Visited a small firm that fits out day rooms and cafés, each to one client's order. Many guests there cannot carry a full cup, and staff are short. They want a serving robot: a five-axis robot arm with a gripper, standing on a driven cart with a table on top and a shelf below. They expect to take up to ten a year, one at a time.

**The job**
- Cups are paper, 200 ml, 80 mm across the rim, 55 at the foot and 70 high. A full one weighs 0.25 kg.
- They stand at the table's free end, 600 mm from the arm's own axis. The arm lifts them over other standing cups and hands them over at either long side.
- Clear table area for a tray: at least 500 x 500 mm.
- Table load 30 N anywhere, shelf load 50 N.

**The cart**
- At most 950 x 700 mm in plan with the arm over the table. Table surface 550 to 700 mm high. Under 25 kg.
- Turns on the spot in a 1.2 m aisle and drives at 0.3 m/s.
- Floors are hard and indoors, with slopes to 1 in 20 and dips to 3 mm. It must not tip in any arm pose.
- 24 V battery supply, 110 W, two hours between charges.

**Safety**
- Emergency stop of category 1 to EN 60204-1, within reach at the arm's end and at the serving end.
- If the supply fails, the arm must not drop.
- Staff must be able to free a trapped hand without tools.
- Drinks get spilled; the robot is wiped, not hosed.

**About us**
We are a small prototype workshop. We make no moulds or press tools for a single product, and one fitter builds each robot with hand tools.

The designer's answer:

### A light cup on a heavy arm

The cup hardly loads the arm: 0.25 x 9.81 x 0.82 m = 2 N m at the shoulder. The arm's own weight does. Links of 340, 270 and 210 mm reach 820 mm from the shoulder. Stretched out, I estimate 17 N m at the shoulder, 7 at the elbow and 2 at the wrist, to be confirmed by weighing.

The shoulder sits 230 mm above the table. With the upper arm level and the forearm 45° down, a cup on the table is held 749 mm from the arm's axis. The links lie side by side, so they fold past one another. The gripper points across the hand, so the hand stays level and low while the fingers close round the cup.

### Four points on the floor

The wheels stand amidships, with a ball caster 240 mm ahead and another 240 mm behind. The arm's base overhangs one end of the frame, and the battery hangs under the shelf at the other.

Four rigid contacts would rock. The front ball is therefore sprung: 25 N, rising 3 N/mm, with 9 mm of upward travel. A 3 mm dip under the wheels asks 6 mm of it. The foot of a 1 in 20 slope asks 240 x 0.05 = 12 mm: there the balls lift the wheels 1.5 mm off the floor, so stem, barrel and spring must be redrawn for more than 12 mm.

The diamond has no wheel at the corners, so the base turns only 90° each way. A post under the turntable meets hard stops at 93°.

On a slope, a load on a rear corner would tip the diamond, with a lever of 0.30 m. So each rear corner of the frame has a ball on a fixed leg, 4 mm clear of the floor, which cuts that lever to 0.16 m. With slope and lean counted and the arm thrown back, I estimate that the cart holds there with 21 x 9.81 x 0.055 = 11 N m, against 30 x 0.20 = 6 N m. A 3 mm dip under the rear ball leaves 1 mm of the gap. With a wheel in the dip as well, the corner comes down 4.3 mm and its ball may just touch.

| Choice | Taken | Alternative | Why it loses |
|---|---|---|---|
| Driven wheels | amidships, turning circle 0.96 m | at one end of the frame | 1.38 m, wider than the aisle |
| Shoulder | stepper, 2:1 belt, size 17 strain wave reducer at the joint | the elbow's drive | rated 10.5 N m against 17 |
| Elbow | size 11 geared stepper and 2.25:1 belt | same unit directly on the joint | rated 5 N m against 7 |

### Torque, axis by axis

| Axis | Load | Drive: rated / stall | Without power |
|---|---|---|---|
| Base | 17 x 0.05 = 0.9 N m on the slope | 2.3 / 3.4 | friction only |
| Shoulder | 17 N m | 19 / 36 | brake, 0.14 x 200 = 28 |
| Elbow | 7 N m | 10.5 / 16.9 | brake, 0.14 x 225 = 31 |
| Wrist | 2 N m | 5 / 8.5 | gearing |
| Roll | 0.25 x 9.81 x 0.144 = 0.35 N m from the cup | 2.4 / 4 | gearing |
| Each wheel | 0.46 N m | 0.7 / 1.0 | gearing must hold 29 x 9.81 x 0.05 x 0.04 = 0.57 N m on the slope, as the other wheel may be off the floor: to be tested, else a brake |

The shoulder's stall figure is 0.276 N m x 100 x 0.7 x 2 x 0.95 = 36.7 N m, rounded down. The wheel load is 29 kg x 9.81 x (0.05 slope + 0.03 rolling) x 0.04 m / 2.

**Joints.** An aluminium saddle is screwed into each link's end and bolted to a flat on the 15 mm shaft, so the torque passes from shaft to link without a printed part. At the shoulder, 17 N m on the flat's 5.6 mm half-width is 3.0 kN, or 1.5 kN on each M5 bolt.

**Elbow and wrist heads.** At rated torque the elbow belt pulls 10.5 / 0.0286 = 367 N, 25 mm beside the link. That is 9 N m prying at the socket, so these two heads are aluminium. The nearer 6002 bearing sees at least 367 x 34.5 / 19 = 670 N, little for its size.

**Base.** One crossed roller bearing, 60 x 76 mm, takes weight and tilt. 17 N m is a couple of 250 N across its rollers. Its hollow hub lets the leads through.

### Holding a paper cup

A self-locking Tr5 x 1 screw pushes a slider, and two links swing the fingers. Fully open, the pads stand 76 mm apart at their roots; the cup is 67 mm across where it is held. The slider's 60 N over 13.6 mm, shared by two pads moving about 19 mm, gives some 20 N a finger before friction. The controller must stop short of that if a cup buckles. It has no force sensor, so the slider position that holds a full cup unbuckled is to be found by test; if none does so reliably, the gripper needs a sensor.

If a hand is caught, a smooth 24 mm knob on the screw's rear end opens the fingers without power. I estimate 0.05 N m to loosen the screw from its stall at 110 N, which is 4 N at the knob's rim. Each turn draws each pad back 1.4 mm.

### Making ten a year without tooling

| Pieces | Material | Process |
|---|---|---|
| Rails, posts, pillars, uprights, links | aluminium 6063-T6, 20 x 40 slotted profile | sawn, most with tapped cores; some milled |
| Table top, shelf | 10 mm plywood | routed from below in one set-up |
| Most brackets, gussets, caster legs, wheel rims, base plate and pulley, deck, housings, covers, reserve battery's tray, gripper and its knob | PETG | filament printed, main loads along the layers; bearing seats bored |
| Shoulder bracket | ASA | printed solid |
| Turntable, motor mount, torque arm | aluminium 6061-T6, 6 mm plate | laser-cut, milled where they locate |
| Cheeks, saddles | aluminium 6061-T6 flat bar | sawn, drilled |
| Elbow and wrist heads | aluminium 6061-T6 | milled; inside corners suit a 6 mm cutter |
| Base hub and clamp, roll hub, spacers | aluminium 6061-T6 | turned |
| Joint shafts, shaft bush | stainless 303 | turned, flats milled |
| Wheel hubs, caster stem | brass C360 | turned |
| Jack plates | stainless 304 | laser-cut |
| Caster spring | spring steel | coiled |
| Finger pads | natural rubber | cut from sheet |
| Controller board | FR4 | four layers |

The shoulder bracket carries the elbow's motor and brake. I estimate 66 to 76 °C at the gearhead under constant belt pull, where PETG would creep. A touch would burn as well, so the arm's motors need vented splash covers; the bracket's heat under them is to be measured, and their room worked out, as the elbow's motor swings 3 mm clear of the shoulder's reducer.

Motors, reducers, brakes, belts, bearings, casters, batteries and switches are bought.

### Leads and stopping

Arm leads run from the board under the table, through the end rail and the hub, then along the links' slots. They are tied on both sides of every joint, so movement never reaches a plug.

A stop ramps the arm's axes to rest in 0.1 s. Two drives need longer. For the base with the arm stretched I estimate 1.2 kg m² x 0.52 rad/s / 2.3 N m = 0.27 s, and for the loaded cart's wheels 29 kg x 0.3 m/s x 0.04 m / (2 x 0.7 N m) = 0.25 s. The brakes shut at 0.17 s, and two separate channels cut the drives' power at 0.6 s. A button on the panel lifts the shoulder and elbow brakes for as long as it is held. With the main battery flat or switched off, the brakes' 8 W / 24 V = 0.33 A comes from three 9 V blocks under the table, which can give it for some minutes. The controller checks them under load at each start, and keeps the arm still if they fall below 22 V.

### Building and servicing

Lower frame, casters and wheel drives come first, then shelf with battery, posts and upper frame. The table top arrives with its board and reserve battery fitted. The arm's base is built on the bench and bolted down from below; upper arm, forearm and hand follow. Whether one fitter can press in the bearings with hand tools alone is to be tried on the first robot; if not, they must come fitted. Two jack screws under each bearing head tighten the belts at shoulder, elbow and wrist, and the base motor slides. Four screws free the controller's cover, and two the reserve battery's tray.

### Check against the brief

| Target | Verdict |
|---|---|
| 0.25 kg cup | to be tested: shoulder at 17 of 19 N m, on estimated masses |
| Cup at 600 mm | met, 749 mm |
| Over standing cups, both sides | met: 80 mm lift at 600 mm, base ±90° |
| Clear table 500 x 500 | met, about 610 x 600 |
| Shelf 50 N | missed in part, met in strength: 7.5 MPa even if a 200 mm strip were only the pockets' 5 mm thick; on a slope, a load in a rear corner can make the cart swing away, see below |
| Table 30 N anywhere | missed in part: with a rear corner loaded the cart doesn't tip, 11 N m against 6, but on a slope it can swing away, see below |
| Plan 950 x 700 | met, 829 x 619 with motor tab and stop button |
| Surface 550 to 700 | met, 630 |
| Under 25 kg | met by estimate, 21 kg |
| 1.2 m aisle | met, 0.96 m |
| 0.3 m/s | met on the level: 72 of the motors' 100 rpm; on the slope to be tested |
| 1 in 20 (2.9°), any pose | missed at the slope's foot, where the wheels lift, and with a rear corner loaded: the corner ball keeps the cart from tipping, but not from swinging away, see below; unloaded, to be tested at rest, with an estimated limit of 5.6°, and missed by estimate in a stop: slowing the wheels at 0.3 / 0.25 = 1.2 m/s² acts like a further 7°, so a gentler ramp or a folded arm for driving is to be worked out |
| 3 mm dips | to be tested: the wheels keep their grip, with 6 of 9 mm used, but a 16 mm ball may catch on a sharp edge |
| 24 V, 110 W | to be measured: wheels and brakes take 24 W, leaving 86 W for steppers and electronics |
| Two hours | met with a new pack: 25.6 V x 10 Ah / 110 W = 2.3 h |
| Stop category 1, two places | to be tested on the first robot |
| No drop on supply failure | shoulder and elbow met; wrist and roll to be tested |
| Freeing a hand | to be tested: button and knob need neither tools nor the main battery, but the arm's sinking speed is unknown |
| Spills | missed: the arm's motors are still open; the rest is to be tested |

**Weak spots; I accept only the second, as the cups stand at 600 mm**
- 30 N on a rear corner tips with 9.1 N m. On its wheels and rear ball the cart holds with about 21 x 9.81 x 0.053 = 10.9 N m in its worst pose, which is thin. On a 1 in 20 slope only about half of that is left, and the cart leans 1.6° on to its corner ball. At the front edge the same load can sink the sprung ball 8 mm, a 2° lean. Once a corner ball touches, the wheel opposite lifts. The slope then turns the cart round the other wheel with up to (21 + 3) x 9.81 x 0.05 x 0.25 m = 3 N m, which one 38 mm tyre can hardly hold. What stops that is still to be worked out. A corner ball may also touch where the cart crosses the foot of a slope askew: to be tested.
- Cups nearer than about 510 mm cannot be taken level, because the wrist reaches its end of travel.
- The brake button lifts both brakes at once; how fast the arm sinks is to be tested.
- The base has no brake and may drift on a slope without power: its friction must be measured against the 0.9 N m there, and a brake added if it falls short.
- There are no joint encoders, so lost steps show only at the next homing. An earlier check, by encoders or by the home switches in passing, is still to be worked out.
- The base stands on 10 mm plywood beyond the frame; its spring under the moving arm is to be tested.

### Hot motors and a loaded corner

The model that follows still lacks the motor covers. They hold up its release, and so do the front ball's travel, the wheels' stopping ramp, the cart's hold with a loaded rear corner and the test of the unpowered wheels on the slope.

design.py (build123d, millimetres) builds the pieces and their assembly, and ends with product, the parts list, where each made piece names the folder of its shop programs. Part 1 of 5:

FILE: design.py
"""Serving robot: a five-axis stepper arm with a linkage gripper on a two-shelf, two-wheel cart."""
from functools import cache
from math import acos, asin, atan2, cos, degrees, hypot, pi, radians, sin, sqrt, tan

from build123d import *


# ---------------------------------------------------------------- standard faces
WIDE, THIN, PROFILE_R = 40, 20, 1.5  # 20 x 40 extrusion, slot 6 at 20 pitch
SLOT_OFF, SLOT_MOUTH, SLOT_LIP, SLOT_ROOM, SLOT_DEEP, SLOT_FLOOR = 10, 6.2, 1.8, 11, 6.1, 5.6
CORE_D, CORE_TAP = 4.2, 16  # cores take M5
SINK_D, SINK_DEEP = 9, 6.5  # counterbores for M5 cap screws
EDGE_BREAK = 0.3  # chamfer on the side rails' open ends and counterbores
M3, M4, M5, M3_FREE, M4_FREE, M5_FREE = 3, 4, 5, 3.4, 4.5, 5.5  # screws and nuts
TAPPING_PILOT, TAPPING_DEEP = 2.3, 12  # for thread-forming screws 2.9
WALL, PLAY, LEAD_IN = 5, 0.3, 0.6  # printed walls, play of a socket, chamfer at a mouth
PUSH_FIT, CORNER_R, MILLED_R = 0.2, 3, 3.5  # play of a pushed or glued seat; small corners, and those that a 6 mm cutter leaves
SEAT_GRIP, METAL_GRIP = 0.08, 0.012  # interference of a bearing in plastic and in aluminium
REAM_STOCK, REAM_SHORT = 0.2, 0.5  # a reamer takes so much, and stops so far off the floor
NEMA, NEMA_HOLES, NEMA_PILOT, NEMA_SHAFT, NEMA_TAP = 42, 31, 22, 24, 4.5  # NEMA 17 face
STEPPER_LONG, STEPPER_SHAFT_D, FRONT_BELL, REAR_BELL = 40, 5, 7, 8
# Gearmotors: length over all, and the stepper's share of it. A plain stepper 40 long gives a tenth of the torque
GEARMOTORS = {"base": (51, 23), "elbow": (56, 23), "wrist": (48, 23)}
BRAKE_D, BRAKE_LONG = 34, 16  # spring-applied brakes on the rear of the shoulder's and the elbow's motor
GEAR_FACE, GEAR_JOINT, GEAR_TAP, COLLAR_D, COLLAR_TO = 8, 3, 7, 12, 6  # gearhead, and the collar on its shaft
GEARED_SHAFT_D, SHAFT_FLAT, SMALL_KEY_FROM = 8, 0.5, 8
SMALL_KEY, SMALL_KEY_TOP, SMALL_KEYWAY = 2, 4.8, 5  # DIN 6885: width; top of the key and floor of the keyway from the axis
PLUG_IN, PLUG_OUT, PLUG_W, PLUG_H, PLUG_GRIP = 19, 27, 13, 4.5, 0.04  # JST PH, six ways
PILOT_FIT, TENSION = 0.05, 1.5  # play of a motor's pilot in metal; travel each way in the base motor's slots
SENSOR_D, SENSOR_LONG, SHOULDER_SENSOR_LONG, SENSOR_GAP, MAGNET_D, MAGNET_H = 4, 15, 20, 3, 6, 3  # Hall home switches

# ---------------------------------------------------------------- cart
FLOOR_GAP, RAIL, POST, BOARD = 90, 500, 450, 10
TOP_LONG, TOP_WIDE, TOP_R = 800, 600, 50
SHELF_Z = FLOOR_GAP + WIDE
POST_TOP = SHELF_Z + POST
TOP_Z = POST_TOP + WIDE
LOW_RAIL_Z, TOP_RAIL_Z = FLOOR_GAP + WIDE / 2, POST_TOP + WIDE / 2
END_X, SIDE_Y, POST_X = (RAIL - THIN) / 2, (RAIL + THIN) / 2, (RAIL - WIDE) / 2
GUSSET, GUSSET_HOLE, GUSSET_WEB = 20, 13, 3
NOTCH_PLAY, NOTCH_R = 1, 3.5  # corner left by the router
TOP_SCREW_YS = (-190, -60, 60, 190)  # the top is screwed from below
INSERT_D, INSERT_LONG, INSERT_PILOT, BLIND_DEEP = 9, 7, 7.5, 7.5
RISER_D, WINDOW_W, WINDOW_H = 42, 52, 14  # cable ways through the top and its end rails; they pass the plugs
PASS_D, SHELF_PASSES = 22, [(-216, 230), (216, -230)]  # cable holes behind two posts; they pass the plugs
POCKET_L, POCKET_W, POCKET_DEEP, POCKET_R = 200, 205, 5, 12  # lighten the shelf from below, at the arm's end
SHELF_POCKETS = [(-105, -117.5), (-105, 117.5)]

WHEEL_D, WHEEL_W, TYRE_R, TYRE_RING_D, RING_W = 80, 38, 2.5, 69, 1
RIM_D, RIM_WALL, SPOKES, SPOKE_W, SPOKE_T, SPOKE_R, RIM_RING_D = 60, 3, 6, 5, 7, 4, 14
DRIVE_Y, DRIVE_PLATE = 221, 4  # face of the gearmotor; the next three are measured outward from it
RIM_FROM, HEX_FROM, WHEEL_BOSS = 11, 6, 21
HEX_LONG, HEX_SET, HEX_COLLAR_D, HEX_COLLAR, WHEEL_BOSS_D, KEY_HOLE = 23, 5, 17.5, 1.5, 30, 6.4  # a 6802 bearing carries each wheel
HEX_AF, HEX_IN, HEX_BORE, RIM_HUB_D, RIM_WEB = 12, 6, 16, 19, 4  # model-car wheel hexagon
GEARBOX_D, GEARBOX_LONG, GEARBOX_UP, GEARBOX_PCD = 37, 24, 7, 31  # 37D gearmotor
CAN_D, GEARMOTOR_LONG, AXLE_D, AXLE_LONG, BUSH_D = 34, 68, 6, 21, 12
CRADLE_D, CRADLE_LONG, EAR_OFF, GUARD_LONG, GUARD_WALL = 44, 18, 25, 58, 2
LEG_SPAN, LEG_T, LEG_RIB, LEG_WIDE = 30, 5, 7, 20
INNER_STRAP_PLAY, INNER_STRAP_TOP = 0.4, SHELF_Z - 2  # room for the scatter of print and rail; the strap is long enough to spring across it
FOOT_Z, FOOT_T, FOOT_R, FOOT_END_R, FOOT_LONG = 24, 5, 16, 7, 60
CASTER_HOLES, CASTER_D, CASTER_H, CASTER_BALL, CASTER_FLANGE = 40, 24, 20, 16, 1  # CY-15A ball transfer unit
SHIM = FOOT_Z - CASTER_H  # under the rear foot, which carries the arm
CORNER_Y = 210  # a leg like the rear one near each rear corner; without a shim, its ball hangs that much clear of the floor
# The front ball is sprung: its stem slides in a barrel on the leg's middle rib, and a pin in a slot keeps it there
BUMP, DROOP, SILL_T, BARREL_D, BARREL_BORE = FOOT_Z + FOOT_T - CASTER_H, 1, 3, 13, 9.4
STEM_D, STEM_TOP, STEM_SLOT, STUD_D, STUD_LONG, PIN_D, PIN_HOLE, PIN_Z = 9, 53, 3.2, 6, 8, 3, 3.1, 46
SPRING_D, SPRING_WIRE, SPRING_COILS, SPRING_FITTED, SPRING_FREE = 8.8, 1.2, 15, 34, 42  # 25 N as fitted, and 3 N more a millimetre

BATTERY_X, BATTERY_L, BATTERY_W, BATTERY_H = 163, 410, 115, 35  # low, and at the far end from the arm
XT_W, XT_H, XT_IN, XT_OUT, XT_WINDOW = 10.2, 5.2, 5, 9, 18  # XT30 plug
STRAP_T, STRAP_DEEP, STRAP_FOOT, STRAP_EAR = 3, 25, 16, 6.5
RESERVE_X, RESERVE_Y, RESERVE_L, RESERVE_W, RESERVE_H = 40, -170, 54, 80, 17.5  # three 9 V blocks under the top, for the release button
PANEL_W, PANEL_H, PANEL_T, PANEL_SCREW, PANEL_ROW, PANEL_PITCH = 100, 48, 2, 38, 28, 31
ROCKER_W, ROCKER_H, JACK_HOLE, RELEASE_HOLE, RELEASE_BACK = 12.7, 19, 8, 12, 17
STOP_HOLE, STOP_BACK, STOP_OUT, STOP_DROP = 16, 30, 19, 17  # emergency stops, at the table's edge
POD_W, POD_DEEP, POD_WALL, POD_SCREW, REAR_STOP_Y, FRONT_STOP_X = 36, 44, 2.5, 25, -150, 320
MOTOR_LEAD, SENSOR_LEAD, POWER_LEAD = 3.5, 2, 5
TIE_W, SMALL_TIE_W, TIE_T, TIE_ROOM, TIE_HEAD = 3.6, 2.5, 1, 1.6, 4  # cable ties
LEAD_TIE_X, STUB_TIE_X = 90, 63  # the first tie after each pitch joint
PCB_X, PCB_L, PCB_W, PCB_T, PCB_R, PCB_STAND, PCB_HOLE_D = 100, 140, 160, 1.6, 3, 5, 3.2
PCB_HOLES = [(x, y) for x in (-65, 65) for y in (-75, 0, 75)]
CORD_GRIP_X, CORD_GRIP_T, CORD_DROP = PCB_X - 82, 8, 32
COVER_TO, COVER_W, COVER_WALL, COVER_EAR_XS = PCB_X + 88, 174, 2, (PCB_X - 60, PCB_X + 78)
VENT_W, VENT_H, VENT_PITCH, VENTS, VENT_GROUP = 3, 22, 9, 4, 30
PICO_X, USB_W, USB_H = -2, 11.5, 24  # the microcontroller on the board, and the window for its micro-USB plug
AXES = ("base", "shoulder", "elbow", "wrist", "roll", "grip")
BRAKED = ("shoulder", "elbow")
PHASE_AMPS = dict(zip(AXES, (1.4, 1.3, 1.4, 0.7, 0.7, 0.3)))  # each driver's setting: the crest of a phase's current
SOCKETS = {  # middles of the keyed sockets on the board; those of the braked motors have two more ways
    **{f"{name} motor": (-64, 24 * k - 60 - 2.5 * (name in BRAKED)) for k, name in enumerate(AXES)},
    **{f"{name} home": (-22, 24 * k - 48) for k, name in enumerate(AXES[:5])},
    "left wheel": (64, -58), "right wheel": (64, -36), "charge": (64, -14), "release": (30, -8),
    "front stop": (64, 12), "rear stop": (64, 28), "switch": (64, 42), "battery": (64, 60), "reserve": (38, 50),
}
LOOM = [f"{name} {what}" for name in AXES for what in ("motor", "home")][:-1]
GRIP_LANES = {**{name: -SOCKETS[name][1] for name in LOOM}, "switch": -42, "rear stop": -30, "release": -18, "charge": 30}  # y in the cord grip
SIDE_LANES = {"left wheel": (PCB_X + 64, 1), "right wheel": (PCB_X + 54, 1), "battery": (PCB_X + 64, -1), "reserve": (PCB_X + 54, -1)}  # x and side in the cover

# ---------------------------------------------------------------- base, heights above the table
BASE_X, BASE_D, BASE_T = -304, 160, 5
LUGS, LUG_CIRCLE, LUG_W, LUG_TURN, LUG_ROOT_R = 6, 96, 18, 30, 6
INNER_BOLT = 68  # the motor takes the place of one lug, whose bolt stands further in
MOTOR_NOTCH, PLUG_ROOM, MOTOR_NOTCH_R = 48, 12, 6.5  # the table's edge is cut back under the base motor, so that any length of it fits
TONGUE_X, TONGUE_Y, TONGUE_W, TONGUE_H, TONGUE_TIE_Z = -6, -3, 28, 10, 7.3  # the loom is tied to a tongue in the base plate
LUG_INSERT_D, LUG_WASHER_D, LUG_WASHER_T = 6, 15, 1.2  # the lugs are bolted from under the top, into heat-set inserts
PILLARS, PILLAR, PILLAR_CIRCLE, TAB_H, TAB_HOLE = 3, 45, 53, 20, 10
DECK_Z, DECK_T, DECK_BORE = BASE_T + PILLAR, 6, 71
BASE_MOTOR_TURN, BASE_BELT_SPAN, MOTOR_PLATE = 150, 105.7, 50  # span for the 339-3MGT belt
MOTOR_SUNK, DECK_RIB, DECK_RIB_FROM = 2.4, 10, 61  # pocket and ribs for the geared base motor
SLEW_ID, SLEW_OD, SLEW_W = 60, 76, 8  # crossed roller bearing RA6008
SLEW_Z = DECK_Z + DECK_T
HOUSING_D, HOUSING_H, HOUSING_CIRCLE, HOUSING_SCREWS, BASE_SENSOR_TURN = 104, 11, 45, 6, 300
HUB_D, HUB_TOP, HUB_FLANGE, HUB_SHOULDER, HUB_BORE, HUB_CIRCLE, HUB_SCREWS = 70, 70, 2.5, 64, 26, 23, 4
FINE_PITCH, FINE_BELT_W, FINE_FACE, BASE_TEETH, BASE_PINION_TEETH = 3, 6, 9, 64, 18  # GT3 3MGT
DOWEL_D, DOWEL_PLAY, DOWEL_BORE, DOWEL_SUNK = 8, 0.02, 4.3, 2  # steel sleeves round the hub bolts locate hub, pulley and turntable
TURN_Z, TURN_T = HUB_TOP + FINE_FACE, 6
TURN_TOP = TURN_Z + TURN_T
BASE_BELT_Z = HUB_TOP + FINE_FACE / 2
UPRIGHT, UPRIGHT_Y, CHEEK_H, CHEEK_HOLE, CHEEK_TAP, PEEP_D = 120, 62, 30, 15, 8, 2
LOOM_SLOT_W, LOOM_SLOT_TO = 18, 36  # cable way in the turntable
BASE_SWING = 90  # each way; further round, the arm would hang over a rear corner, where the cart has no wheel
# Hard stops: a post under the turntable meets a lug of the bearing housing BASE_OVERRUN past each end of the swing
BASE_OVERRUN, BASE_STOP_CIRCLE, BASE_STOP_TURN, BASE_STOP_D, BASE_STOP_LONG, BASE_STOP_LUG = 3, 58, 20, 10, 20, 20
BASE_MAGNETS, BASE_MAGNET_STEP = 9, -12  # a row over half of the travel, so that the switch tells which side the axis is on
MOUNT_T, MOUNT_EAR, MOUNT_EAR_H, MOUNT_SCREW_X = 6, 41, 10, 36
HORN_W, HORN_TOP, HORN_TIE = 18, 54, 47  # the loom is tied to a horn on the shoulder motor's mount; from the motor's axis

# ---------------------------------------------------------------- arm
UPPER_ARM, FOREARM, STUB = 340, 270, 76
UPPER_Y, FORE_Y, HAND_Y = -18, 20, -26  # the links pass one another sideways
RISE, DROP = 19.3, 82.5
SEAT, SOCKET_H, SOCKET_W = 25, WIDE + 2 * WALL, THIN + 2 * WALL  # SEAT: axis to the floor of a socket
SHOULDER_Z = TURN_TOP + UPRIGHT + SEAT
HEAD_LONG, HEAD_W, HEAD_SCREW, HEAD_GROOVE_R, HEAD_BORE = 45, 28, 35, 18, 27
SCREW_SPOT_D, SCREW_SPOT = 12, 0.4  # round each link screw
# Elbow and wrist heads: two set screws press the link flat on the socket's wall on the belt's side, so that the belt can't tip the head
HEAD_SET_X, HEAD_SET_Z, HEAD_SET_LONG = 16.5, -29, 4
GROOVE_CUTTER_D, GROOVE_RUN_OUT, MILLED_WAY_D = 40, -5, 5  # their groove runs out where a disc cutter leaves it
# Belt jacks: two set screws back out of a link's cores against a steel plate, and push the head away. JACK_END: axis to the link
JACK_FLOOR, JACK_T, JACK_END, JACK_LONG, JACK_KEY_D, JACK_WAY_D = 22, 1.5, 26, 12, 3.2, 4
SHAFT_D, BEARING_D, BEARING_W, SPACER_D, SPACER_T = 15, 32, 9, 20, 2  # bearing 6002
KNUCKLE_R, KNUCKLE_OUT, BRACKET_LONG, BRACKET_SCREW = 17.5, 22, 60, 45
KNUCKLE_NECK = [(7, 19), (0, 16), (-8, -15.5)]
HAND_R, HAND_OUT, HAND_NECK, HAND_FLARE, MAGNET_BOSS_D = 15, 30, (-6.3, 13.6), 22, 10
PEEP_ALONG, PEEP_OFF = 27, 6.5
SADDLE_FLAT, SADDLE_H, FLAT_LONG = 5, 32, 20.4  # a saddle on each link's end is bolted to a flat so far from the shaft's axis
CROSS_BOLTS, CROSS_ROOM, CROSS_SEAT, CROSS_LONG = (-5, 5), 9.5, 6, 25  # CROSS_SEAT: the flat under their heads, from the axis
SENSOR_R, SENSOR_TURN, MAGNET_TURNS = 20.5, 50, (0, 22, 44)  # the row of magnets covers one end of each pitch axis's travel
PLATE_FROM, MOTOR_UP, ELBOW_MOTOR_ALONG, WRIST_MOTOR_ALONG = 10, 50, 34.5, 35.8  # spans for the 750-5MGT and 610-5MGT belts
PITCH, TEETH, PINION_TEETH, BELT_W, BELT_OUT = 5, 36, 16, 15, 15  # GT3 5MGT; BELT_OUT: motor face to mid-belt
PULLEY_D, PULLEY_FACE, PULLEY_HUB, PULLEY_LONG, PULLEY_SET, PINION_D, FLANGE_T = 60, 18, 38, 30, 24, 28, 1
KEY, KEY_LONG, KEY_SUNK = 5, 25, 3  # DIN 6885 A
SHAFT_CHAMFER = 0.8
CLIP_D, CLIP_GROOVE_D, CLIP_GROOVE, CLIP_T, CLIP_END = 19, 14.3, 1.1, 1, 3  # DIN 471 for 15
SLEEVE = UPRIGHT_Y - HEAD_W / 2 + UPPER_Y - SOCKET_W / 2
# The belted shafts: their ends, their link's middle, their pulley's inner flange and the way the pulley's hub points, all along y.
SHAFTS = {
    "elbow": (UPPER_Y - HEAD_W / 2 - SPACER_T - PULLEY_LONG, FORE_Y + SOCKET_W / 2, FORE_Y, UPPER_Y - HEAD_W / 2 - SPACER_T, -1),
    "wrist": (HAND_Y - SOCKET_W / 2, FORE_Y + HEAD_W / 2 + SPACER_T + PULLEY_LONG, HAND_Y, FORE_Y + HEAD_W / 2 + SPACER_T, 1),
}

# ---------------------------------------------------------------- shoulder drive, along y
SHOULDER_SPAN, SHOULDER_MOTOR_Y = 119.1, 21  # span for the 375-3MGT belt
SHOULDER_TEETH, SHOULDER_PINION_TEETH, SHOULDER_PINION_D, SHOULDER_PULLEY_Y = 60, 30, 32, 37
# A flat strain wave reducer, size 17, sits on the shaft behind the pulley; a torque arm holds its case
CASE_D, CASE_FROM, CASE_TO, CASE_SPIGOT_D, CASE_SPIGOT, CASE_PCD, CASE_SCREWS = 62, 6, 29, 50, 1.5, 56, 10
OUTPUT_D, OUTPUT_FROM, OUTPUT_TO, OUTPUT_PCD, OUTPUT_SCREWS, WAVE_D, WAVE_FROM, WAVE_PCD, REDUCER_TAP = 38, 4, 22, 27, 8, 40, 23, 21, 6
TORQUE_R, TORQUE_T, TORQUE_BORE, TORQUE_RECESS, TORQUE_W, TORQUE_ROOT_R, FORK_W = 32, 6, 28, 2, 30, 10, 8
# The torque arm's end floats in a slot of the turntable, so that it follows the belt's jacks
TORQUE_SLOT, TORQUE_SLOT_R, TORQUE_END = 12, 2.5, 1.5
# The shaft is flanged to the reducer's output, and runs on through it as a quill, with the pulley's two 6700 bearings and a bush
SHAFT_END, FLANGE_FROM, SHAFT_FLANGE_D = UPRIGHT_Y + HEAD_W / 2 + CLIP_END, UPPER_Y + SOCKET_W / 2, 40
QUILL_D, QUILL_GLUE, QUILL_SPACER_D, BUSH_FROM = 10, 0.03, 12, 40
INPUT_OD, INPUT_W, INPUT_YS, INPUT_LAND_D, INPUT_HUB_D, INPUT_RECESS_D, INPUT_FLOOR = 15, 4, (27, 36), 13.5, 26, 28, 41

# ---------------------------------------------------------------- hand, along x from the wrist
BOX_SOCKET, BOX_FROM, BOX_TO, BOX_W, BOX_WALL, BOX_SCREW_Z, BOX_R = 83, 100, 154, 56, 6, 15, 4
TIE_XS, TIE_Z, TIE_D = (128, 141), 21.5, 3  # holes for cable ties
GRIP_TIE_Y = 2  # one more in the gripper's angle
ROLL_PLATE, ROLL_BOSS_D, ROLL_BOSS, ROLL_SENSOR_R, PILOT_DEEP = 6, 32, 6, 24.5, 2.5
ROLL_ID, ROLL_OD, ROLL_W = 15, 24, 5  # bearing 6802
ROLL_NECK_D, ROLL_FLANGE_D, ROLL_FLANGE, ROLL_PILOT_D, ROLL_PILOT, ROLL_PCD, ROLL_SET = 17.5, 30, 5, 12, 2, 22, 12
ROLL_HUB_X, ANGLE_X, GRIP_X = BOX_TO + ROLL_PLATE, 183, 210
ANGLE_BACK, GRIP_MOTOR_Y, STANDOFF, STANDOFF_D = -37, 9, 20, 6
GRIP_Y = GRIP_MOTOR_Y + WALL + STANDOFF

# ---------------------------------------------------------------- gripper, from the back of its plate
GRIP_PLATE, GRIP_PLATE_T, GRIP_PLATE_R, JAW_GAP, JAW_T, JAW_R = 50, 6, 14, 12, 4, 2.5
CRANK_AT, CRANK, CRANK_TURN = (20, 39), 30, 45
ROCKER_AT, ROCKER, ROCKER_TURN = (9, 49), 30, 30
SLIDER_PIN, SLIDER_STEP, DRIVE_LINK, LINK_R, PIVOT_D = 31, 24, 38, 4, 3.3
JAW_OUTLINE = [(25, GRIP_PLATE_T), (25, 42), (12, 55), (3, 55), (3, 46)]
SLIDER_NOSE, SLIDER_NOSE_W, SLIDER_FLARE = 8, 10, 14
BRIDGE_Y, BRIDGE_T, BRIDGE_W = 37, 5, 12  # front stop and steady of the lead screw
FINGER_IN, FINGER_ROOT, FINGER_TAPER, FINGER_TIP, FINGER_TIP_H, FINGER_R = 24, 81, 85, 120, 14, 5
FINGER_BACK, FINGER_BLENDS = [(27, FINGER_TIP), (33, 104), (36, 86)], (2, 60, 15)
PAD_T, PAD_L, PAD_H, PAD_R = 1, 32, 13, 2
SCREW_D, SCREW_LEAD, SCREW_LONG, LEAD_NUT_D = 5, 1, 66, 8  # Tr5 x 1, self-locking, part of the linear stepper; its bronze nut
KNOB_D, KNOB_LONG, KNOB_GAP, KNOB_WALL = 24, 12, 1.5, 2  # on the screw's rear end, to open the gripper by hand
KNUCKLE = (CRANK_AT[0] + CRANK * sin(radians(CRANK_TURN)), CRANK_AT[1] + CRANK * cos(radians(CRANK_TURN)))
ROCKER_END = (ROCKER_AT[0] + ROCKER * sin(radians(ROCKER_TURN)), ROCKER_AT[1] + ROCKER * cos(radians(ROCKER_TURN)))
DRIVE_TURN = degrees(asin((KNUCKLE[0] - SLIDER_PIN) / DRIVE_LINK))
SLIDER_Y = KNUCKLE[1] - DRIVE_LINK * cos(radians(DRIVE_TURN))
LINK_TOP, LINK_SPLIT, JAW_TOP = JAW_GAP / 2 - PLAY, 0.2, JAW_GAP / 2 + JAW_T

CUP_AT, CUP_RIM, CUP_FOOT, CUP_H, CUP_WALL = (260, 190), 80, 55, 70, 0.6
CUP_FLOOR, CUP_LAP, CUP_LAP_T = 5, 10, 0.4  # the floor is crimped in above the foot; the wall laps over so many degrees

MAGNET_HOLE, SENSOR_HOLE, SPACER_BORE = MAGNET_D + PUSH_FIT, SENSOR_D + PUSH_FIT, SHAFT_D + PUSH_FIT
SENSOR_AT = (-SENSOR_R * sin(radians(SENSOR_TURN)), SENSOR_R * cos(radians(SENSOR_TURN)))  # x and z in a head

X, Y, Z = Vector(1, 0, 0), Vector(0, 1, 0), Vector(0, 0, 1)
BOTH = (-1, 1)
CUT = Mode.SUBTRACT
STANDING, HANGING = (Align.CENTER, Align.CENTER, Align.MIN), (Align.CENTER, Align.CENTER, Align.MAX)


# ================================================================ features
def facing(point, way, along=None):
    """A place whose z points the given way."""
    return Location(Plane(origin=point, z_dir=way, x_dir=along))


def side(y):
    """The x-z plane at y; a negative extrusion runs toward +y."""
    return Plane.XZ.offset(-y)


def ring_of(radius, count, first=0, z=0):
    return [Rot(0, 0, first + 360 * k / count) * Pos(radius, 0, z) for k in range(count)]


def square_of(pitch, z=0):
    return [Pos(a * pitch / 2, b * pitch / 2, z) for a in BOTH for b in BOTH]


def block(x0, x1, y0, y1, z0, z1, mode=Mode.ADD):
    with Locations(((x0 + x1) / 2, (y0 + y1) / 2, (z0 + z1) / 2)):
        Box(abs(x1 - x0), abs(y1 - y0), abs(z1 - z0), mode=mode)


def disc(d, z0, z1, mode=Mode.ADD):
    with Locations((0, 0, min(z0, z1))):
        Cylinder(d / 2, abs(z1 - z0), align=STANDING, mode=mode)


def holes(places, d, depth, lead=0):
    """Holes down from each place, with a lead-in chamfer if one is given."""
    with Locations(*places):
        Cylinder(d / 2, depth, align=HANGING, mode=CUT)
        if lead:
            Cone(d / 2, d / 2 + lead, lead, align=HANGING, mode=CUT)


def blind_bore(d, depth):
    """Drilled flat and reamed, up from z = 0."""
    disc(d - REAM_STOCK, 0, depth, CUT)
    disc(d, 0, depth - REAM_SHORT, CUT)


def sunk_holes(places, screw, free, depth):
    """Holes for ISO 10642 countersunk screws."""
    holes(places, free, depth, lead=(2.24 * screw - free) / 2)


def two_ends(r0, r1, span):
    """Two circles along x and the straight flanks between them."""
    c = (r0 - r1) / span
    s = sqrt(1 - c * c)
    with BuildSketch() as outline:
        with BuildLine():
            ThreePointArc((r0 * c, r0 * s), (-r0, 0), (r0 * c, -r0 * s))
            Line((r0 * c, -r0 * s), (span + r1 * c, -r1 * s))
            ThreePointArc((span + r1 * c, -r1 * s), (span + r1, 0), (span + r1 * c, r1 * s))
            Line((span + r1 * c, r1 * s), (r0 * c, r0 * s))
        make_face()
    return outline.sketch


def outline_of(points):
    """A polygon whose face looks along +z, whichever way round its corners run."""
    area = sum(a[0] * b[1] - b[0] * a[1] for a, b in zip(points, points[1:] + points[:1]))
    with BuildSketch() as outline:
        Polygon(*(points if area > 0 else points[::-1]), align=None)
    return outline.sketch


def turned(points, mode=Mode.ADD):
    """A profile of (radius, z) corners, revolved about z."""
    revolve(Plane.XZ * outline_of(points), Axis.Z, mode=mode)


def motor_seat(place, depth, sliding=False):
    """NEMA 17 seat that locates the pilot, down from the place. A sliding one is slotted, and open toward its +x."""
    with BuildSketch() as seat:
        if sliding:
            SlotCenterPoint((MOTOR_PLATE / 2, 0), (-TENSION, 0), NEMA_PILOT + PLAY)
        else:
            Circle((NEMA_PILOT + PLAY) / 2)
        with GridLocations(NEMA_HOLES, NEMA_HOLES, 2, 2):
            SlotCenterToCenter(2 * TENSION, M3_FREE) if sliding else Circle(M3_FREE / 2)
    extrude(place * seat.sketch, -depth, mode=CUT)
    if not sliding:
        holes([place], NEMA_PILOT + PLAY, depth, LEAD_IN)


def small_keyway(z0, z1):
    block(-SMALL_KEYWAY, 0, -SMALL_KEY / 2, SMALL_KEY / 2, z0, z1, CUT)


def gauge(name):
    """Diameter of a lead."""
    return SENSOR_LEAD if "home" in name else POWER_LEAD if name in ("battery", "switch") else MOTOR_LEAD


def link_screw_holes(middle):
    """A spot-faced hole in each narrow wall of a socket."""
    holes([middle * facing((SOCKET_H / 2, 0, 0), X)], M5_FREE, SOCKET_H)
    holes([middle * facing((s * SOCKET_H / 2, 0, 0), s * X) for s in BOTH], SCREW_SPOT_D, SCREW_SPOT)


def link_socket(mouth, depth, screw):
    """Printed pocket for the end of an extrusion, down from its mouth."""
    with BuildSketch() as pocket:
        Rectangle(WIDE + PLAY, THIN + PLAY)
    with BuildSketch() as flare:
        Rectangle(WIDE + PLAY + 2 * LEAD_IN, THIN + PLAY + 2 * LEAD_IN)
    extrude(mouth * pocket.sketch, -depth, mode=CUT)
    loft([mouth * flare.sketch, mouth * Pos(0, 0, -LEAD_IN) * pocket.sketch], mode=CUT)
    link_screw_holes(mouth * Pos(0, 0, -screw))


# ================================================================ extrusions
def slot_corners():
    """One T-slot as (across, depth) corners."""
    half = [(SLOT_MOUTH / 2, 0), (SLOT_MOUTH / 2, SLOT_LIP), (SLOT_ROOM / 2, SLOT_LIP),
            (SLOT_ROOM / 2, SLOT_DEEP - (SLOT_ROOM - SLOT_FLOOR) / 2), (SLOT_FLOOR / 2, SLOT_DEEP)]
    return half + [(-a, d) for a, d in half[::-1]]


SLOTS = [((x, s * THIN / 2), (0, s)) for s in BOTH for x in (-SLOT_OFF, SLOT_OFF)] + [((s * WIDE / 2, 0), (s, 0)) for s in BOTH]
SLOT_OUTLINES = [[(p[0] + a * n[1] - d * n[0], p[1] - a * n[0] - d * n[1]) for a, d in slot_corners()] for p, n in SLOTS]
CAVITY_HALF = [(2.7, -8.2), (2.7, -6.2), (6.1, -2.8), (6.1, 2.8), (2.7, 6.2), (2.7, 8.2)]
CAVITY = CAVITY_HALF + [(-x, -y) for x, y in CAVITY_HALF]


@cache
def profile():
    with BuildSketch() as section:
        RectangleRounded(WIDE, THIN, PROFILE_R)
        for corners in (*SLOT_OUTLINES, CAVITY):
            add(outline_of(corners), mode=CUT)
        with Locations((-SLOT_OFF, 0), (SLOT_OFF, 0)):
            Circle(CORE_D / 2, mode=CUT)
    return section.sketch


def extrusion(length, tapped=(), sunk=()):
    """A length about its middle, along z. tapped: (core's x, end); sunk: counterbored holes as (place, depth)."""
    with BuildPart() as bar:
        extrude(Pos(0, 0, -length / 2) * profile(), length)
        if tapped:
            holes([facing((x, 0, end * length / 2), end * Z) for x, end in tapped], M5, CORE_TAP)
        for place, depth in sunk:
            holes([place], M5_FREE, depth)
            holes([place], SINK_D, SINK_DEEP)
    return bar.part


EVERY_CORE = [(x, end) for x in (-SLOT_OFF, SLOT_OFF) for end in BOTH]
POST_CORES = [(SLOT_OFF, end) for end in BOTH]
STUB_CORES = [(x, -1) for x in (-SLOT_OFF, SLOT_OFF)]
UPRIGHT_CUT, UPPER_ARM_CUT, FOREARM_CUT = UPRIGHT + SEAT - JACK_END, UPPER_ARM - SEAT - JACK_END, FOREARM - SEAT - JACK_END
RAIL_HOLES = [facing((x, THIN / 2, end * END_X), Y) for end in BOTH for x in (-SLOT_OFF, SLOT_OFF)]
POST_HOLES = [facing((WIDE / 2, 0, end * (POST_X - SLOT_OFF)), X) for end in BOTH]
TOP_HOLES = [facing((WIDE / 2, 0, y), X) for y in TOP_SCREW_YS]


def make_side_rail():
    return extrusion(RAIL, sunk=[(p, THIN) for p in RAIL_HOLES] + [(p, WIDE) for p in POST_HOLES])


def make_end_rail():
    return extrusion(RAIL, EVERY_CORE)


def make_top_end_rail():
    with BuildPart() as rail:
        add(extrusion(RAIL, EVERY_CORE, [(p, WIDE) for p in TOP_HOLES]))
        with BuildSketch(side(0)):
            SlotOverall(WINDOW_W, WINDOW_H, rotation=90)
        extrude(amount=THIN / 2, both=True, mode=CUT)
    return rail.part


def make_post():
    return extrusion(POST, POST_CORES)


def make_pillar():
    return extrusion(PILLAR, EVERY_CORE)


def make_upright():
    return extrusion(UPRIGHT_CUT, EVERY_CORE)


def make_upper_arm():
    return extrusion(UPPER_ARM_CUT, EVERY_CORE)


def make_forearm():
    return extrusion(FOREARM_CUT, EVERY_CORE)


def make_hand_stub():
    return extrusion(STUB, STUB_CORES)


# ================================================================ cart
BASE_MOTOR = Rot(0, 0, BASE_MOTOR_TURN) * Pos(BASE_BELT_SPAN, 0, 0)
BOLT_TURNS = range(LUG_TURN, 360, 360 // LUGS)
BASE_BOLTS = [Rot(0, 0, turn) * Pos(INNER_BOLT if turn == BASE_MOTOR_TURN else LUG_CIRCLE, 0, 0) for turn in BOLT_TURNS]
LUG_HOLES = [(BASE_X + p.position.X, p.position.Y) for p in BASE_BOLTS]
TOP_INSERTS = [(s * END_X, y) for s in BOTH for y in TOP_SCREW_YS]
PCB_PILOTS = [(PCB_X + x, y) for x, y in PCB_HOLES]
EAR_Y = (COVER_W + STRAP_FOOT) / 2
CORD_GRIP_PILOTS = [(CORD_GRIP_X, s * EAR_Y) for s in BOTH]
COVER_PILOTS = [(x, s * EAR_Y) for x in COVER_EAR_XS for s in BOTH]
PODS = [Pos(-TOP_LONG / 2, REAR_STOP_Y, TOP_Z) * Rot(0, 0, 180), Pos(FRONT_STOP_X, TOP_WIDE / 2, TOP_Z) * Rot(0, 0, 90)]  # x points off the table
POD_HOLES = [Pos(-POD_DEEP / 2, s * POD_SCREW, 0) for s in BOTH]
POD_PILOTS = [((pod * p).position.X, (pod * p).position.Y) for pod in PODS for p in POD_HOLES]
RESERVE_HOLES = [Pos(0, s * (RESERVE_W / 2 + COVER_WALL + STRAP_FOOT / 2), 0) for s in BOTH]
RESERVE_PILOTS = [(RESERVE_X, RESERVE_Y + p.position.Y) for p in RESERVE_HOLES]
TOP_PILOTS = PCB_PILOTS + CORD_GRIP_PILOTS + COVER_PILOTS + POD_PILOTS + RESERVE_PILOTS
SHELF_HOLES = [(a * x, b * y) for a in BOTH for b in BOTH
               for x, y in ((RAIL / 2 - WIDE - GUSSET_HOLE, SIDE_Y), (END_X, RAIL / 2 - GUSSET_HOLE))]
STRAP_HOLES = [(s * BATTERY_W / 4, (STRAP_DEEP + STRAP_FOOT) / 2 + STRAP_T) for s in BOTH]
STRAP_PILOTS = [(BATTERY_X + b * x, b * ((BATTERY_L - STRAP_DEEP) / 2 + y)) for b in BOTH for x, y in STRAP_HOLES]


def top_outline():
    with BuildSketch() as outline:
        RectangleRounded(TOP_LONG, TOP_WIDE, TOP_R)
        with Locations(Pos(BASE_X, 0) * BASE_MOTOR * Pos(-MOTOR_NOTCH / 2, MOTOR_NOTCH / 2)):
            RectangleRounded(2 * MOTOR_NOTCH, MOTOR_NOTCH + PLUG_ROOM, MOTOR_NOTCH_R, align=(Align.MIN, Align.MAX), mode=CUT)
        fillet([v for v in vertices().group_by(Axis.X)[0] if abs(v.Y) < BASE_D], CORNER_R)
    return outline.sketch


def make_table_top():
    with BuildPart() as top:
        with BuildSketch():
            add(top_outline())
            with Locations(*LUG_HOLES):
                Circle(M5_FREE / 2, mode=CUT)
            with Locations((BASE_X, 0)):
                Circle(RISER_D / 2, mode=CUT)
        extrude(amount=BOARD)
        holes([facing((x, y, 0), -Z) for x, y in TOP_INSERTS], INSERT_PILOT, BLIND_DEEP)
        holes([facing((x, y, 0), -Z) for x, y in TOP_PILOTS], TAPPING_PILOT, BLIND_DEEP)
    return top.part


def make_shelf():
    with BuildPart() as shelf:
        with BuildSketch():
            Rectangle(RAIL, RAIL + 2 * THIN)
            with GridLocations(RAIL, RAIL + 2 * THIN, 2, 2):
                RectangleRounded(2 * (WIDE + NOTCH_PLAY), 2 * (THIN + NOTCH_PLAY), NOTCH_R, mode=CUT)
            with Locations(*SHELF_HOLES):
                Circle(M5_FREE / 2, mode=CUT)
            with Locations(*SHELF_PASSES):
                Circle(PASS_D / 2, mode=CUT)
        extrude(amount=BOARD)
        with BuildSketch(), Locations(*SHELF_POCKETS):
            RectangleRounded(POCKET_L, POCKET_W, POCKET_R)
        extrude(amount=POCKET_DEEP, mode=CUT)
        holes([facing((x, y, 0), -Z) for x, y in STRAP_PILOTS], TAPPING_PILOT, BLIND_DEEP)
    return shelf.part


def make_gusset():
    with BuildPart() as gusset:
        extrude(side(0) * outline_of([(0, 0), (GUSSET, 0), (GUSSET, GUSSET_WEB), (GUSSET_WEB, GUSSET), (0, GUSSET)]), THIN / 2, both=True)
        block(WALL, GUSSET, GUSSET_WEB - THIN / 2, THIN / 2 - GUSSET_WEB, WALL, GUSSET, CUT)
        holes([Pos(GUSSET_HOLE, 0, WALL), facing((WALL, 0, GUSSET_HOLE), X)], M5_FREE, WALL)
    return gusset.part


def caster_outline():
    with BuildSketch() as outline:
        with PolarLocations(0, 2):
            add(two_ends(FOOT_R, FOOT_END_R, FOOT_LONG / 2 - FOOT_END_R))
        with GridLocations(CASTER_HOLES, 0, 2, 1):
            Circle(M4_FREE / 2, mode=CUT)
    return outline.sketch


def make_caster_leg():
    """Three ribs on a diamond foot; the two outer ones run up the faces of the end rail."""
    with BuildPart() as leg:
        extrude(Pos(0, 0, FOOT_Z) * caster_outline(), FOOT_T)
        block(-LEG_SPAN / 2, LEG_SPAN / 2, -LEG_WIDE / 2, LEG_WIDE / 2, FOOT_Z + FOOT_T, FLOOR_GAP)
        for s in BOTH:
            block(s * LEG_RIB / 2, s * (LEG_SPAN / 2 - LEG_T), -LEG_WIDE, LEG_WIDE, FOOT_Z + FOOT_T, FLOOR_GAP - LEG_T, CUT)
        block(THIN / 2, THIN / 2 + WALL, -LEG_WIDE / 2, LEG_WIDE / 2, FLOOR_GAP, SHELF_Z)
        holes([facing((THIN / 2 + WALL, 0, LOW_RAIL_Z + s * SLOT_OFF), X) for s in BOTH], M5_FREE, WALL)
        block(-THIN / 2 - WALL, -THIN / 2 - INNER_STRAP_PLAY, -LEG_WIDE / 2, LEG_WIDE / 2, FLOOR_GAP, INNER_STRAP_TOP)
        holes([facing((-THIN / 2 - WALL, 0, LOW_RAIL_Z + SLOT_OFF), -X)], M5_FREE, WALL)
    return leg.part


def make_sprung_leg():
    """The same leg and shim in one, with a barrel for stem and spring. The ball unit rises into the foot, as far as a sill across the ribs."""
    sill = CASTER_H + BUMP
    with BuildPart() as leg:
        add(make_caster_leg())
        add(make_caster_shim())
        block(-LEG_SPAN / 2, LEG_SPAN / 2, -LEG_WIDE / 2, LEG_WIDE / 2, sill, sill + SILL_T)
        disc(BARREL_D, sill, FLOOR_GAP)
        holes([facing((0, 0, CASTER_H), -Z)], CASTER_D + 2 * PLAY, BUMP, LEAD_IN)
        holes([facing((0, 0, sill), -Z)], BARREL_BORE, STEM_TOP + SPRING_FITTED - sill, LEAD_IN)
        holes([PIN_MOUTH], PIN_HOLE, LEG_WIDE)
    return leg.part


PIN_MOUTH = facing((0, LEG_WIDE / 2, PIN_Z), Y)
STEM_SLOT_ENDS = (PIN_Z - BUMP - PLAY, PIN_Z + DROOP - (STEM_SLOT - PIN_D) / 2)  # centres; the upper end stops the stem on the pin
STUD_TAP = STUD_LONG + 2


def make_caster_stem():
    with BuildPart() as stem:
        disc(STEM_D, CASTER_H, STEM_TOP)
        chamfer(stem.edges().filter_by(GeomType.CIRCLE), PLAY)
        disc(STUD_D, CASTER_H, CASTER_H + STUD_TAP, CUT)
        with BuildSketch(side(0)):
            SlotCenterPoint((0, sum(STEM_SLOT_ENDS) / 2), (0, STEM_SLOT_ENDS[1]), STEM_SLOT)
        extrude(amount=STEM_D, both=True, mode=CUT)
    return stem.part


def make_caster_spring():
    return tube(SPRING_D, SPRING_D - 2 * SPRING_WIRE, SPRING_FITTED)


def make_caster_shim():
    """Brings the rear ball, under the arm, down to the floor"""
    with BuildPart() as shim:
        extrude(Pos(0, 0, CASTER_H) * caster_outline(), SHIM)
    return shim.part


GEARBOX = facing((0, 0, GEARBOX_UP), Y, X)  # on the gearmotor's face; z along the axle
GEARBOX_HOLES = [GEARBOX * Rot(0, 0, turn) * Pos(GEARBOX_PCD / 2, 0, 0) for turn in (0, 180, 240, 300)]
EARS = [facing((s * EAR_OFF, -CRADLE_LONG, GEARBOX_UP), -Y, X) for s in BOTH]
RAIL_UP, RAIL_OUT = FLOOR_GAP - WHEEL_D / 2, RAIL / 2 - DRIVE_Y  # inner lower edge of the side rail, from the axle


def cradle_outline(d):
    with BuildSketch() as outline:
        with Locations((0, GEARBOX_UP)):
            Circle(d / 2)
            SlotCenterToCenter(2 * EAR_OFF, 2 * LINK_R)
    return outline.sketch


def make_wheel_bracket():
    with BuildPart() as bracket:
        with BuildSketch(side(DRIVE_PLATE)):
            add(cradle_outline(CRADLE_D))
            with Locations((0, GEARBOX_UP)):
                Rectangle(LEG_SPAN, RAIL_UP - GEARBOX_UP, align=(Align.CENTER, Align.MIN))
        extrude(amount=DRIVE_PLATE + CRADLE_LONG)
        for s in BOTH:
            block(s * LEG_T / 2, s * (LEG_SPAN / 2 - LEG_T), -CRADLE_LONG, DRIVE_PLATE, GEARBOX_UP + CRADLE_D / 2 + 2, RAIL_UP - LEG_T, CUT)
        block(-LEG_SPAN / 2, LEG_SPAN / 2, 0, RAIL_OUT + THIN / 2 + WALL, RAIL_UP - LEG_T, RAIL_UP)
        # ribbed upstand behind the rail
        rib = [(-CRADLE_LONG, RAIL_UP), (RAIL_OUT, RAIL_UP), (RAIL_OUT, RAIL_UP + WIDE - 2), (RAIL_OUT - WALL, RAIL_UP + WIDE - 2)]
        extrude(Plane.YZ * outline_of(rib), LEG_SPAN / 2, both=True)
        block(LEG_T - LEG_SPAN / 2, LEG_SPAN / 2 - LEG_T, -CRADLE_LONG, RAIL_OUT - WALL, RAIL_UP, RAIL_UP + WIDE, CUT)
        holes([facing((0, RAIL_OUT, RAIL_UP + WIDE / 2 + s * SLOT_OFF), Y) for s in BOTH], M5_FREE, WALL)
        holes([facing((0, -CRADLE_LONG, GEARBOX_UP), -Y)], GEARBOX_D + PLAY, CRADLE_LONG, LEAD_IN)
        with Locations(facing((0, 0, 0), Y)):
            disc(WHEEL_BOSS_D, DRIVE_PLATE, WHEEL_BOSS)
            disc(ROLL_OD - 3, DRIVE_PLATE, WHEEL_BOSS, CUT)
            disc(BUSH_D + 1, 0, DRIVE_PLATE, CUT)
        holes([facing((0, WHEEL_BOSS, 0), Y)], ROLL_OD - SEAT_GRIP, ROLL_W, LEAD_IN)
        holes([p * Pos(0, 0, WHEEL_BOSS) for p in GEARBOX_HOLES], KEY_HOLE, WHEEL_BOSS - DRIVE_PLATE)
        holes([facing((0, HEX_FROM + HEX_SET, -WHEEL_BOSS_D / 2), -Z)], KEY_HOLE, WHEEL_BOSS_D / 2)
        holes([p * Pos(0, 0, DRIVE_PLATE) for p in GEARBOX_HOLES], M3_FREE, DRIVE_PLATE)
        holes(EARS, TAPPING_PILOT, TAPPING_DEEP)
    return bracket.part


def make_motor_guard():
    """A cup over the gearmotor and its encoder, with a hole for the lead."""
    with BuildPart() as guard:
        extrude(side(-CRADLE_LONG) * cradle_outline(CRADLE_D + 2 * GUARD_WALL), STRAP_T)
        with Locations(GEARBOX):
            disc(GEARBOX_D + 1 + 2 * GUARD_WALL, -CRADLE_LONG, -CRADLE_LONG - GUARD_LONG)
            disc(GEARBOX_D + 1, -CRADLE_LONG, GUARD_WALL - CRADLE_LONG - GUARD_LONG, CUT)
            disc(PASS_D, -CRADLE_LONG, -CRADLE_LONG - GUARD_LONG, CUT)
        holes([p * Pos(0, 0, STRAP_T) for p in EARS], M3_FREE, STRAP_T)
    return guard.part


RIM_SEAT = HEX_FROM + HEX_LONG - RIM_FROM  # floor of the hexagon socket, from the rim's inner edge


def make_wheel_rim():
    with BuildPart() as rim:
        disc(RIM_D, 0, WHEEL_W)
        disc(RIM_D - 2 * RIM_WALL, 0, WHEEL_W - SPOKE_T, CUT)
        with BuildSketch(Plane.XY.offset(WHEEL_W)):
            Circle(RIM_D / 2 - RIM_WALL)
            Circle(RIM_HUB_D / 2 + RING_W, mode=CUT)
            with PolarLocations(0, SPOKES // 2, 30):
                Rectangle(RIM_D, SPOKE_W, mode=CUT)
            fillet([v for v in vertices() if hypot(v.X, v.Y) > RIM_HUB_D], SPOKE_R)
        extrude(amount=-SPOKE_T, mode=CUT)
        disc(RIM_HUB_D, RIM_SEAT - HEX_IN, WHEEL_W)
        disc(RIM_RING_D, WHEEL_W - RING_W, WHEEL_W, CUT)
        with BuildSketch(Plane.XY.offset(RIM_SEAT)):
            RegularPolygon((HEX_AF + PUSH_FIT) / 2, 6, major_radius=False, rotation=30)
        extrude(amount=-HEX_IN, mode=CUT)
        disc(M4_FREE, RIM_SEAT, WHEEL_W, CUT)
        disc(SINK_D, RIM_SEAT + RIM_WEB, WHEEL_W, CUT)
    return rim.part


JOURNAL = WHEEL_BOSS - HEX_FROM


def make_wheel_hub():
    with BuildPart() as hub:
        turned([(0, 0), (ROLL_ID / 2 - 0.5, 0), (ROLL_ID / 2, 0.5), (ROLL_ID / 2, JOURNAL), (HEX_COLLAR_D / 2, JOURNAL),
                (HEX_COLLAR_D / 2, JOURNAL + HEX_COLLAR), (0, JOURNAL + HEX_COLLAR)])
        with BuildSketch(Plane.XY.offset(HEX_LONG)):
            RegularPolygon(HEX_AF / 2, 6, major_radius=False, rotation=30)
        extrude(amount=JOURNAL + HEX_COLLAR - HEX_LONG)
        disc(M4, 0, HEX_LONG, CUT)
        blind_bore(AXLE_D, HEX_BORE)
        holes([facing((ROLL_ID / 2, 0, HEX_SET), X)], M4, ROLL_ID / 2)
    return hub.part

def make_battery_cradle():
    """Takes one end of the pack; z = 0 lies against the shelf."""
    half, end = (BATTERY_W + PLAY) / 2, STRAP_DEEP / 2 + STRAP_T
    with BuildPart() as cradle:
        block(-half - STRAP_T, half + STRAP_T, -STRAP_DEEP / 2, end, -BATTERY_H - STRAP_T, 0)
        for x, _ in STRAP_HOLES:
            block(x - STRAP_FOOT / 2, x + STRAP_FOOT / 2, end, end + STRAP_FOOT, -STRAP_EAR, 0)
        block(-half, half, -STRAP_DEEP / 2, STRAP_DEEP / 2, -BATTERY_H, 0, CUT)
        holes([Pos(x, y, 0) for x, y in STRAP_HOLES], M3_FREE, STRAP_EAR)
        holes([facing((0, end, LOW_RAIL_Z - SHELF_Z), Y)], XT_WINDOW, STRAP_T)
    return cradle.part


def make_cord_grip():
    """The end wall of the controller's cover. The leads snap into it from below, and the cover's floor shuts them in"""
    half, low = CORD_GRIP_T / 2, COVER_WALL - WIDE
    with BuildPart() as grip:
        block(-half, half, -EAR_Y - STRAP_FOOT / 2, EAR_Y + STRAP_FOOT / 2, -STRAP_T, 0)
        block(-half, half, -COVER_W / 2, COVER_W / 2, low, 0)
        for name, y in GRIP_LANES.items():
            holes([facing((half, y, -CORD_DROP), X)], gauge(name), CORD_GRIP_T)
            block(-half, half, y - 0.35 * gauge(name), y + 0.35 * gauge(name), low, -CORD_DROP, CUT)
        holes([Pos(0, s * EAR_Y, 0) for s in BOTH], M3_FREE, STRAP_T)
    return grip.part


def lead_slot(place, name, drop, wall):
    """A slot down from the table's underside, in which a lead lies; the place's x runs through the wall."""
    with Locations(place):
        Box(2 * wall, gauge(name) + PLAY, drop + gauge(name) / 2, align=HANGING, mode=CUT)


def make_controller_cover():
    """A tray under the board, no deeper than the rails: a shut floor, and vents in its sides. z = 0 lies against the top"""
    start, half = CORD_GRIP_X + CORD_GRIP_T / 2, COVER_W / 2
    with BuildPart() as cover:
        block(start, COVER_TO, -half, half, -WIDE, 0)
        block(start - CORD_GRIP_T, start, -half, half, -WIDE, COVER_WALL - WIDE)
        for x in COVER_EAR_XS:
            block(x - STRAP_FOOT / 2, x + STRAP_FOOT / 2, -half - STRAP_FOOT, half + STRAP_FOOT, -STRAP_T, 0)
        block(start, COVER_TO - COVER_WALL, COVER_WALL - half, half - COVER_WALL, COVER_WALL - WIDE, 0, CUT)
        with BuildSketch(side(0)):
            with Locations(*[(PCB_X + s * VENT_GROUP, -WIDE / 2) for s in BOTH]), GridLocations(VENT_PITCH, 0, VENTS, 1):
                SlotOverall(VENT_H, VENT_W, rotation=90)
        extrude(amount=half, both=True, mode=CUT)
        block(PCB_X + PICO_X - USB_W / 2, PCB_X + PICO_X + USB_W / 2, -half, 0, -USB_H, 0, CUT)
        for name, (x, s) in SIDE_LANES.items():
            lead_slot(Pos(x, s * half, 0) * Rot(0, 0, 90), name, CORD_DROP, COVER_WALL)
        lead_slot(Pos(COVER_TO, -SOCKETS["front stop"][1], 0), "front stop", CORD_DROP, COVER_WALL)
        holes([Pos(x, y, 0) for x, y in COVER_PILOTS], M3_FREE, STRAP_T)
    return cover.part


ON_POD = facing((0, 0, -STOP_DROP), X, Z)


def make_stop_pod():
    """Holds a stop button flush with the table's edge, so that its head stands out for the palm"""
    half = POD_W / 2
    with BuildPart() as pod:
        block(-POD_DEEP, 0, -half, half, -POD_W, 0)
        fillet(pod.edges().filter_by(Axis.X).group_by(Axis.Z)[0], CORNER_R)
        with BuildSketch():
            with Locations((-POD_DEEP / 2, 0)):
                SlotCenterToCenter(2 * POD_SCREW, STRAP_FOOT, rotation=90)
        extrude(amount=-STRAP_T)
        block(POD_WALL - POD_DEEP, -POD_WALL, POD_WALL - half, half - POD_WALL, POD_WALL - POD_W, 0, CUT)
        holes([ON_POD], STOP_HOLE + PLAY, POD_WALL)
        lead_slot(Pos(-POD_DEEP, 0, 0), "stop", STOP_DROP, POD_WALL)
        holes(POD_HOLES, M3_FREE, STRAP_T)
    return pod.part


def make_reserve_tray():
    """Holds the reserve battery up against the top; z = 0 lies against the top"""
    x, y = (RESERVE_L + PLAY) / 2, (RESERVE_W + PLAY) / 2
    with BuildPart() as tray:
        block(-x - COVER_WALL, x + COVER_WALL, -y - COVER_WALL, y + COVER_WALL, -RESERVE_H - COVER_WALL, 0)
        with Locations(*RESERVE_HOLES):
            Box(STRAP_FOOT, STRAP_FOOT, STRAP_T, align=HANGING)
        block(-x, x, -y, y, -RESERVE_H, 0, CUT)
        lead_slot(Pos(x + COVER_WALL, 0, 0), "reserve", RESERVE_H / 2, COVER_WALL)
        holes(RESERVE_HOLES, M3_FREE, STRAP_T)
    return tray.part


def on_panel(y):
    return facing((THIN / 2 - PANEL_T, y, -PANEL_ROW), -X, Z)


def make_switch_panel():
    with BuildPart() as panel:
        extrude(side(0) * outline_of([(-THIN / 2, 0), (THIN / 2, 0), (THIN / 2, -PANEL_H), (THIN / 2 - PANEL_T, -PANEL_H), (-THIN / 2, -WALL)]), PANEL_W / 2, both=True)
        block(-THIN / 2, THIN / 2 - PANEL_T, GUSSET_WEB - PANEL_W / 2, PANEL_W / 2 - GUSSET_WEB, -PANEL_H, -WALL, CUT)
        holes([Pos(0, s * PANEL_SCREW, 0) for s in BOTH], M5_FREE, WALL)
        holes([on_panel(PANEL_PITCH)], JACK_HOLE + PLAY, PANEL_T)
        holes([on_panel(0)], RELEASE_HOLE + PLAY, PANEL_T)
        with Locations(on_panel(-PANEL_PITCH)):
            Box(ROCKER_H, ROCKER_W, PANEL_T, align=HANGING, mode=CUT)
    return panel.part


def make_controller_board():
    with BuildPart() as board:
        with BuildSketch():
            RectangleRounded(PCB_L, PCB_W, PCB_R)
            with Locations(*PCB_HOLES):
                Circle(PCB_HOLE_D / 2, mode=CUT)
        extrude(amount=PCB_T)
    return board.part


# ================================================================ base
def pillar_tab_holes(radius, way, z):
    return [turn * facing((radius, s * SLOT_OFF, z), way * X, Z) for turn in ring_of(0, PILLARS) for s in BOTH]


LOW_TAB_HOLES = pillar_tab_holes(PILLAR_CIRCLE - THIN / 2, -1, BASE_T + TAB_HOLE)
HIGH_TAB_HOLES = pillar_tab_holes(PILLAR_CIRCLE + THIN / 2, 1, DECK_Z - TAB_HOLE)
BASE_SENSOR = Rot(0, 0, BASE_SENSOR_TURN) * Pos(HOUSING_CIRCLE, 0, 0)
BASE_STOP_HOLE = Rot(0, 0, BASE_STOP_TURN) * Pos(BASE_STOP_CIRCLE, 0, TURN_TOP)


def pillar_holes(z, way):
    """Over the pillars' cores"""
    return [turn * facing((PILLAR_CIRCLE, s * SLOT_OFF, z), way) for turn in ring_of(0, PILLARS) for s in BOTH]


def housing_holes(z):
    return ring_of(HOUSING_CIRCLE, HOUSING_SCREWS, LUG_TURN, z)


def hub_holes(z):
    return ring_of(HUB_CIRCLE, HUB_SCREWS, 45, z)


def make_base_plate():
    with BuildPart() as plate:
        with BuildSketch():
            Circle(BASE_D / 2)
            with Locations(*[Rot(0, 0, turn) * Pos(LUG_CIRCLE / 2, 0) for turn in BOLT_TURNS if turn != BASE_MOTOR_TURN]):
                SlotCenterToCenter(LUG_CIRCLE, LUG_W)
            roots = [v for v in vertices() if abs(hypot(v.X, v.Y) - BASE_D / 2) < 0.01 and abs(v.Y) > 1]
            fillet(roots, LUG_ROOT_R)
            with Locations(*BASE_BOLTS):
                Circle(LUG_INSERT_D / 2, mode=CUT)
            Circle(RISER_D / 2, mode=CUT)
            with Locations((TONGUE_X, 0)):
                Rectangle(WALL, RISER_D)
        extrude(amount=BASE_T)
        with Locations((TONGUE_X, TONGUE_Y, 0)):
            Box(WALL, TONGUE_W, TONGUE_H, align=STANDING)
        with Locations(*ring_of(PILLAR_CIRCLE - (THIN + WALL) / 2, PILLARS, z=BASE_T)):
            Box(WALL, WIDE, TAB_H, align=STANDING)
        holes([p * Pos(0, 0, WALL) for p in LOW_TAB_HOLES], M5_FREE, WALL)
        sunk_holes(pillar_holes(0, -Z), M5, M5_FREE, BASE_T)
    return plate.part
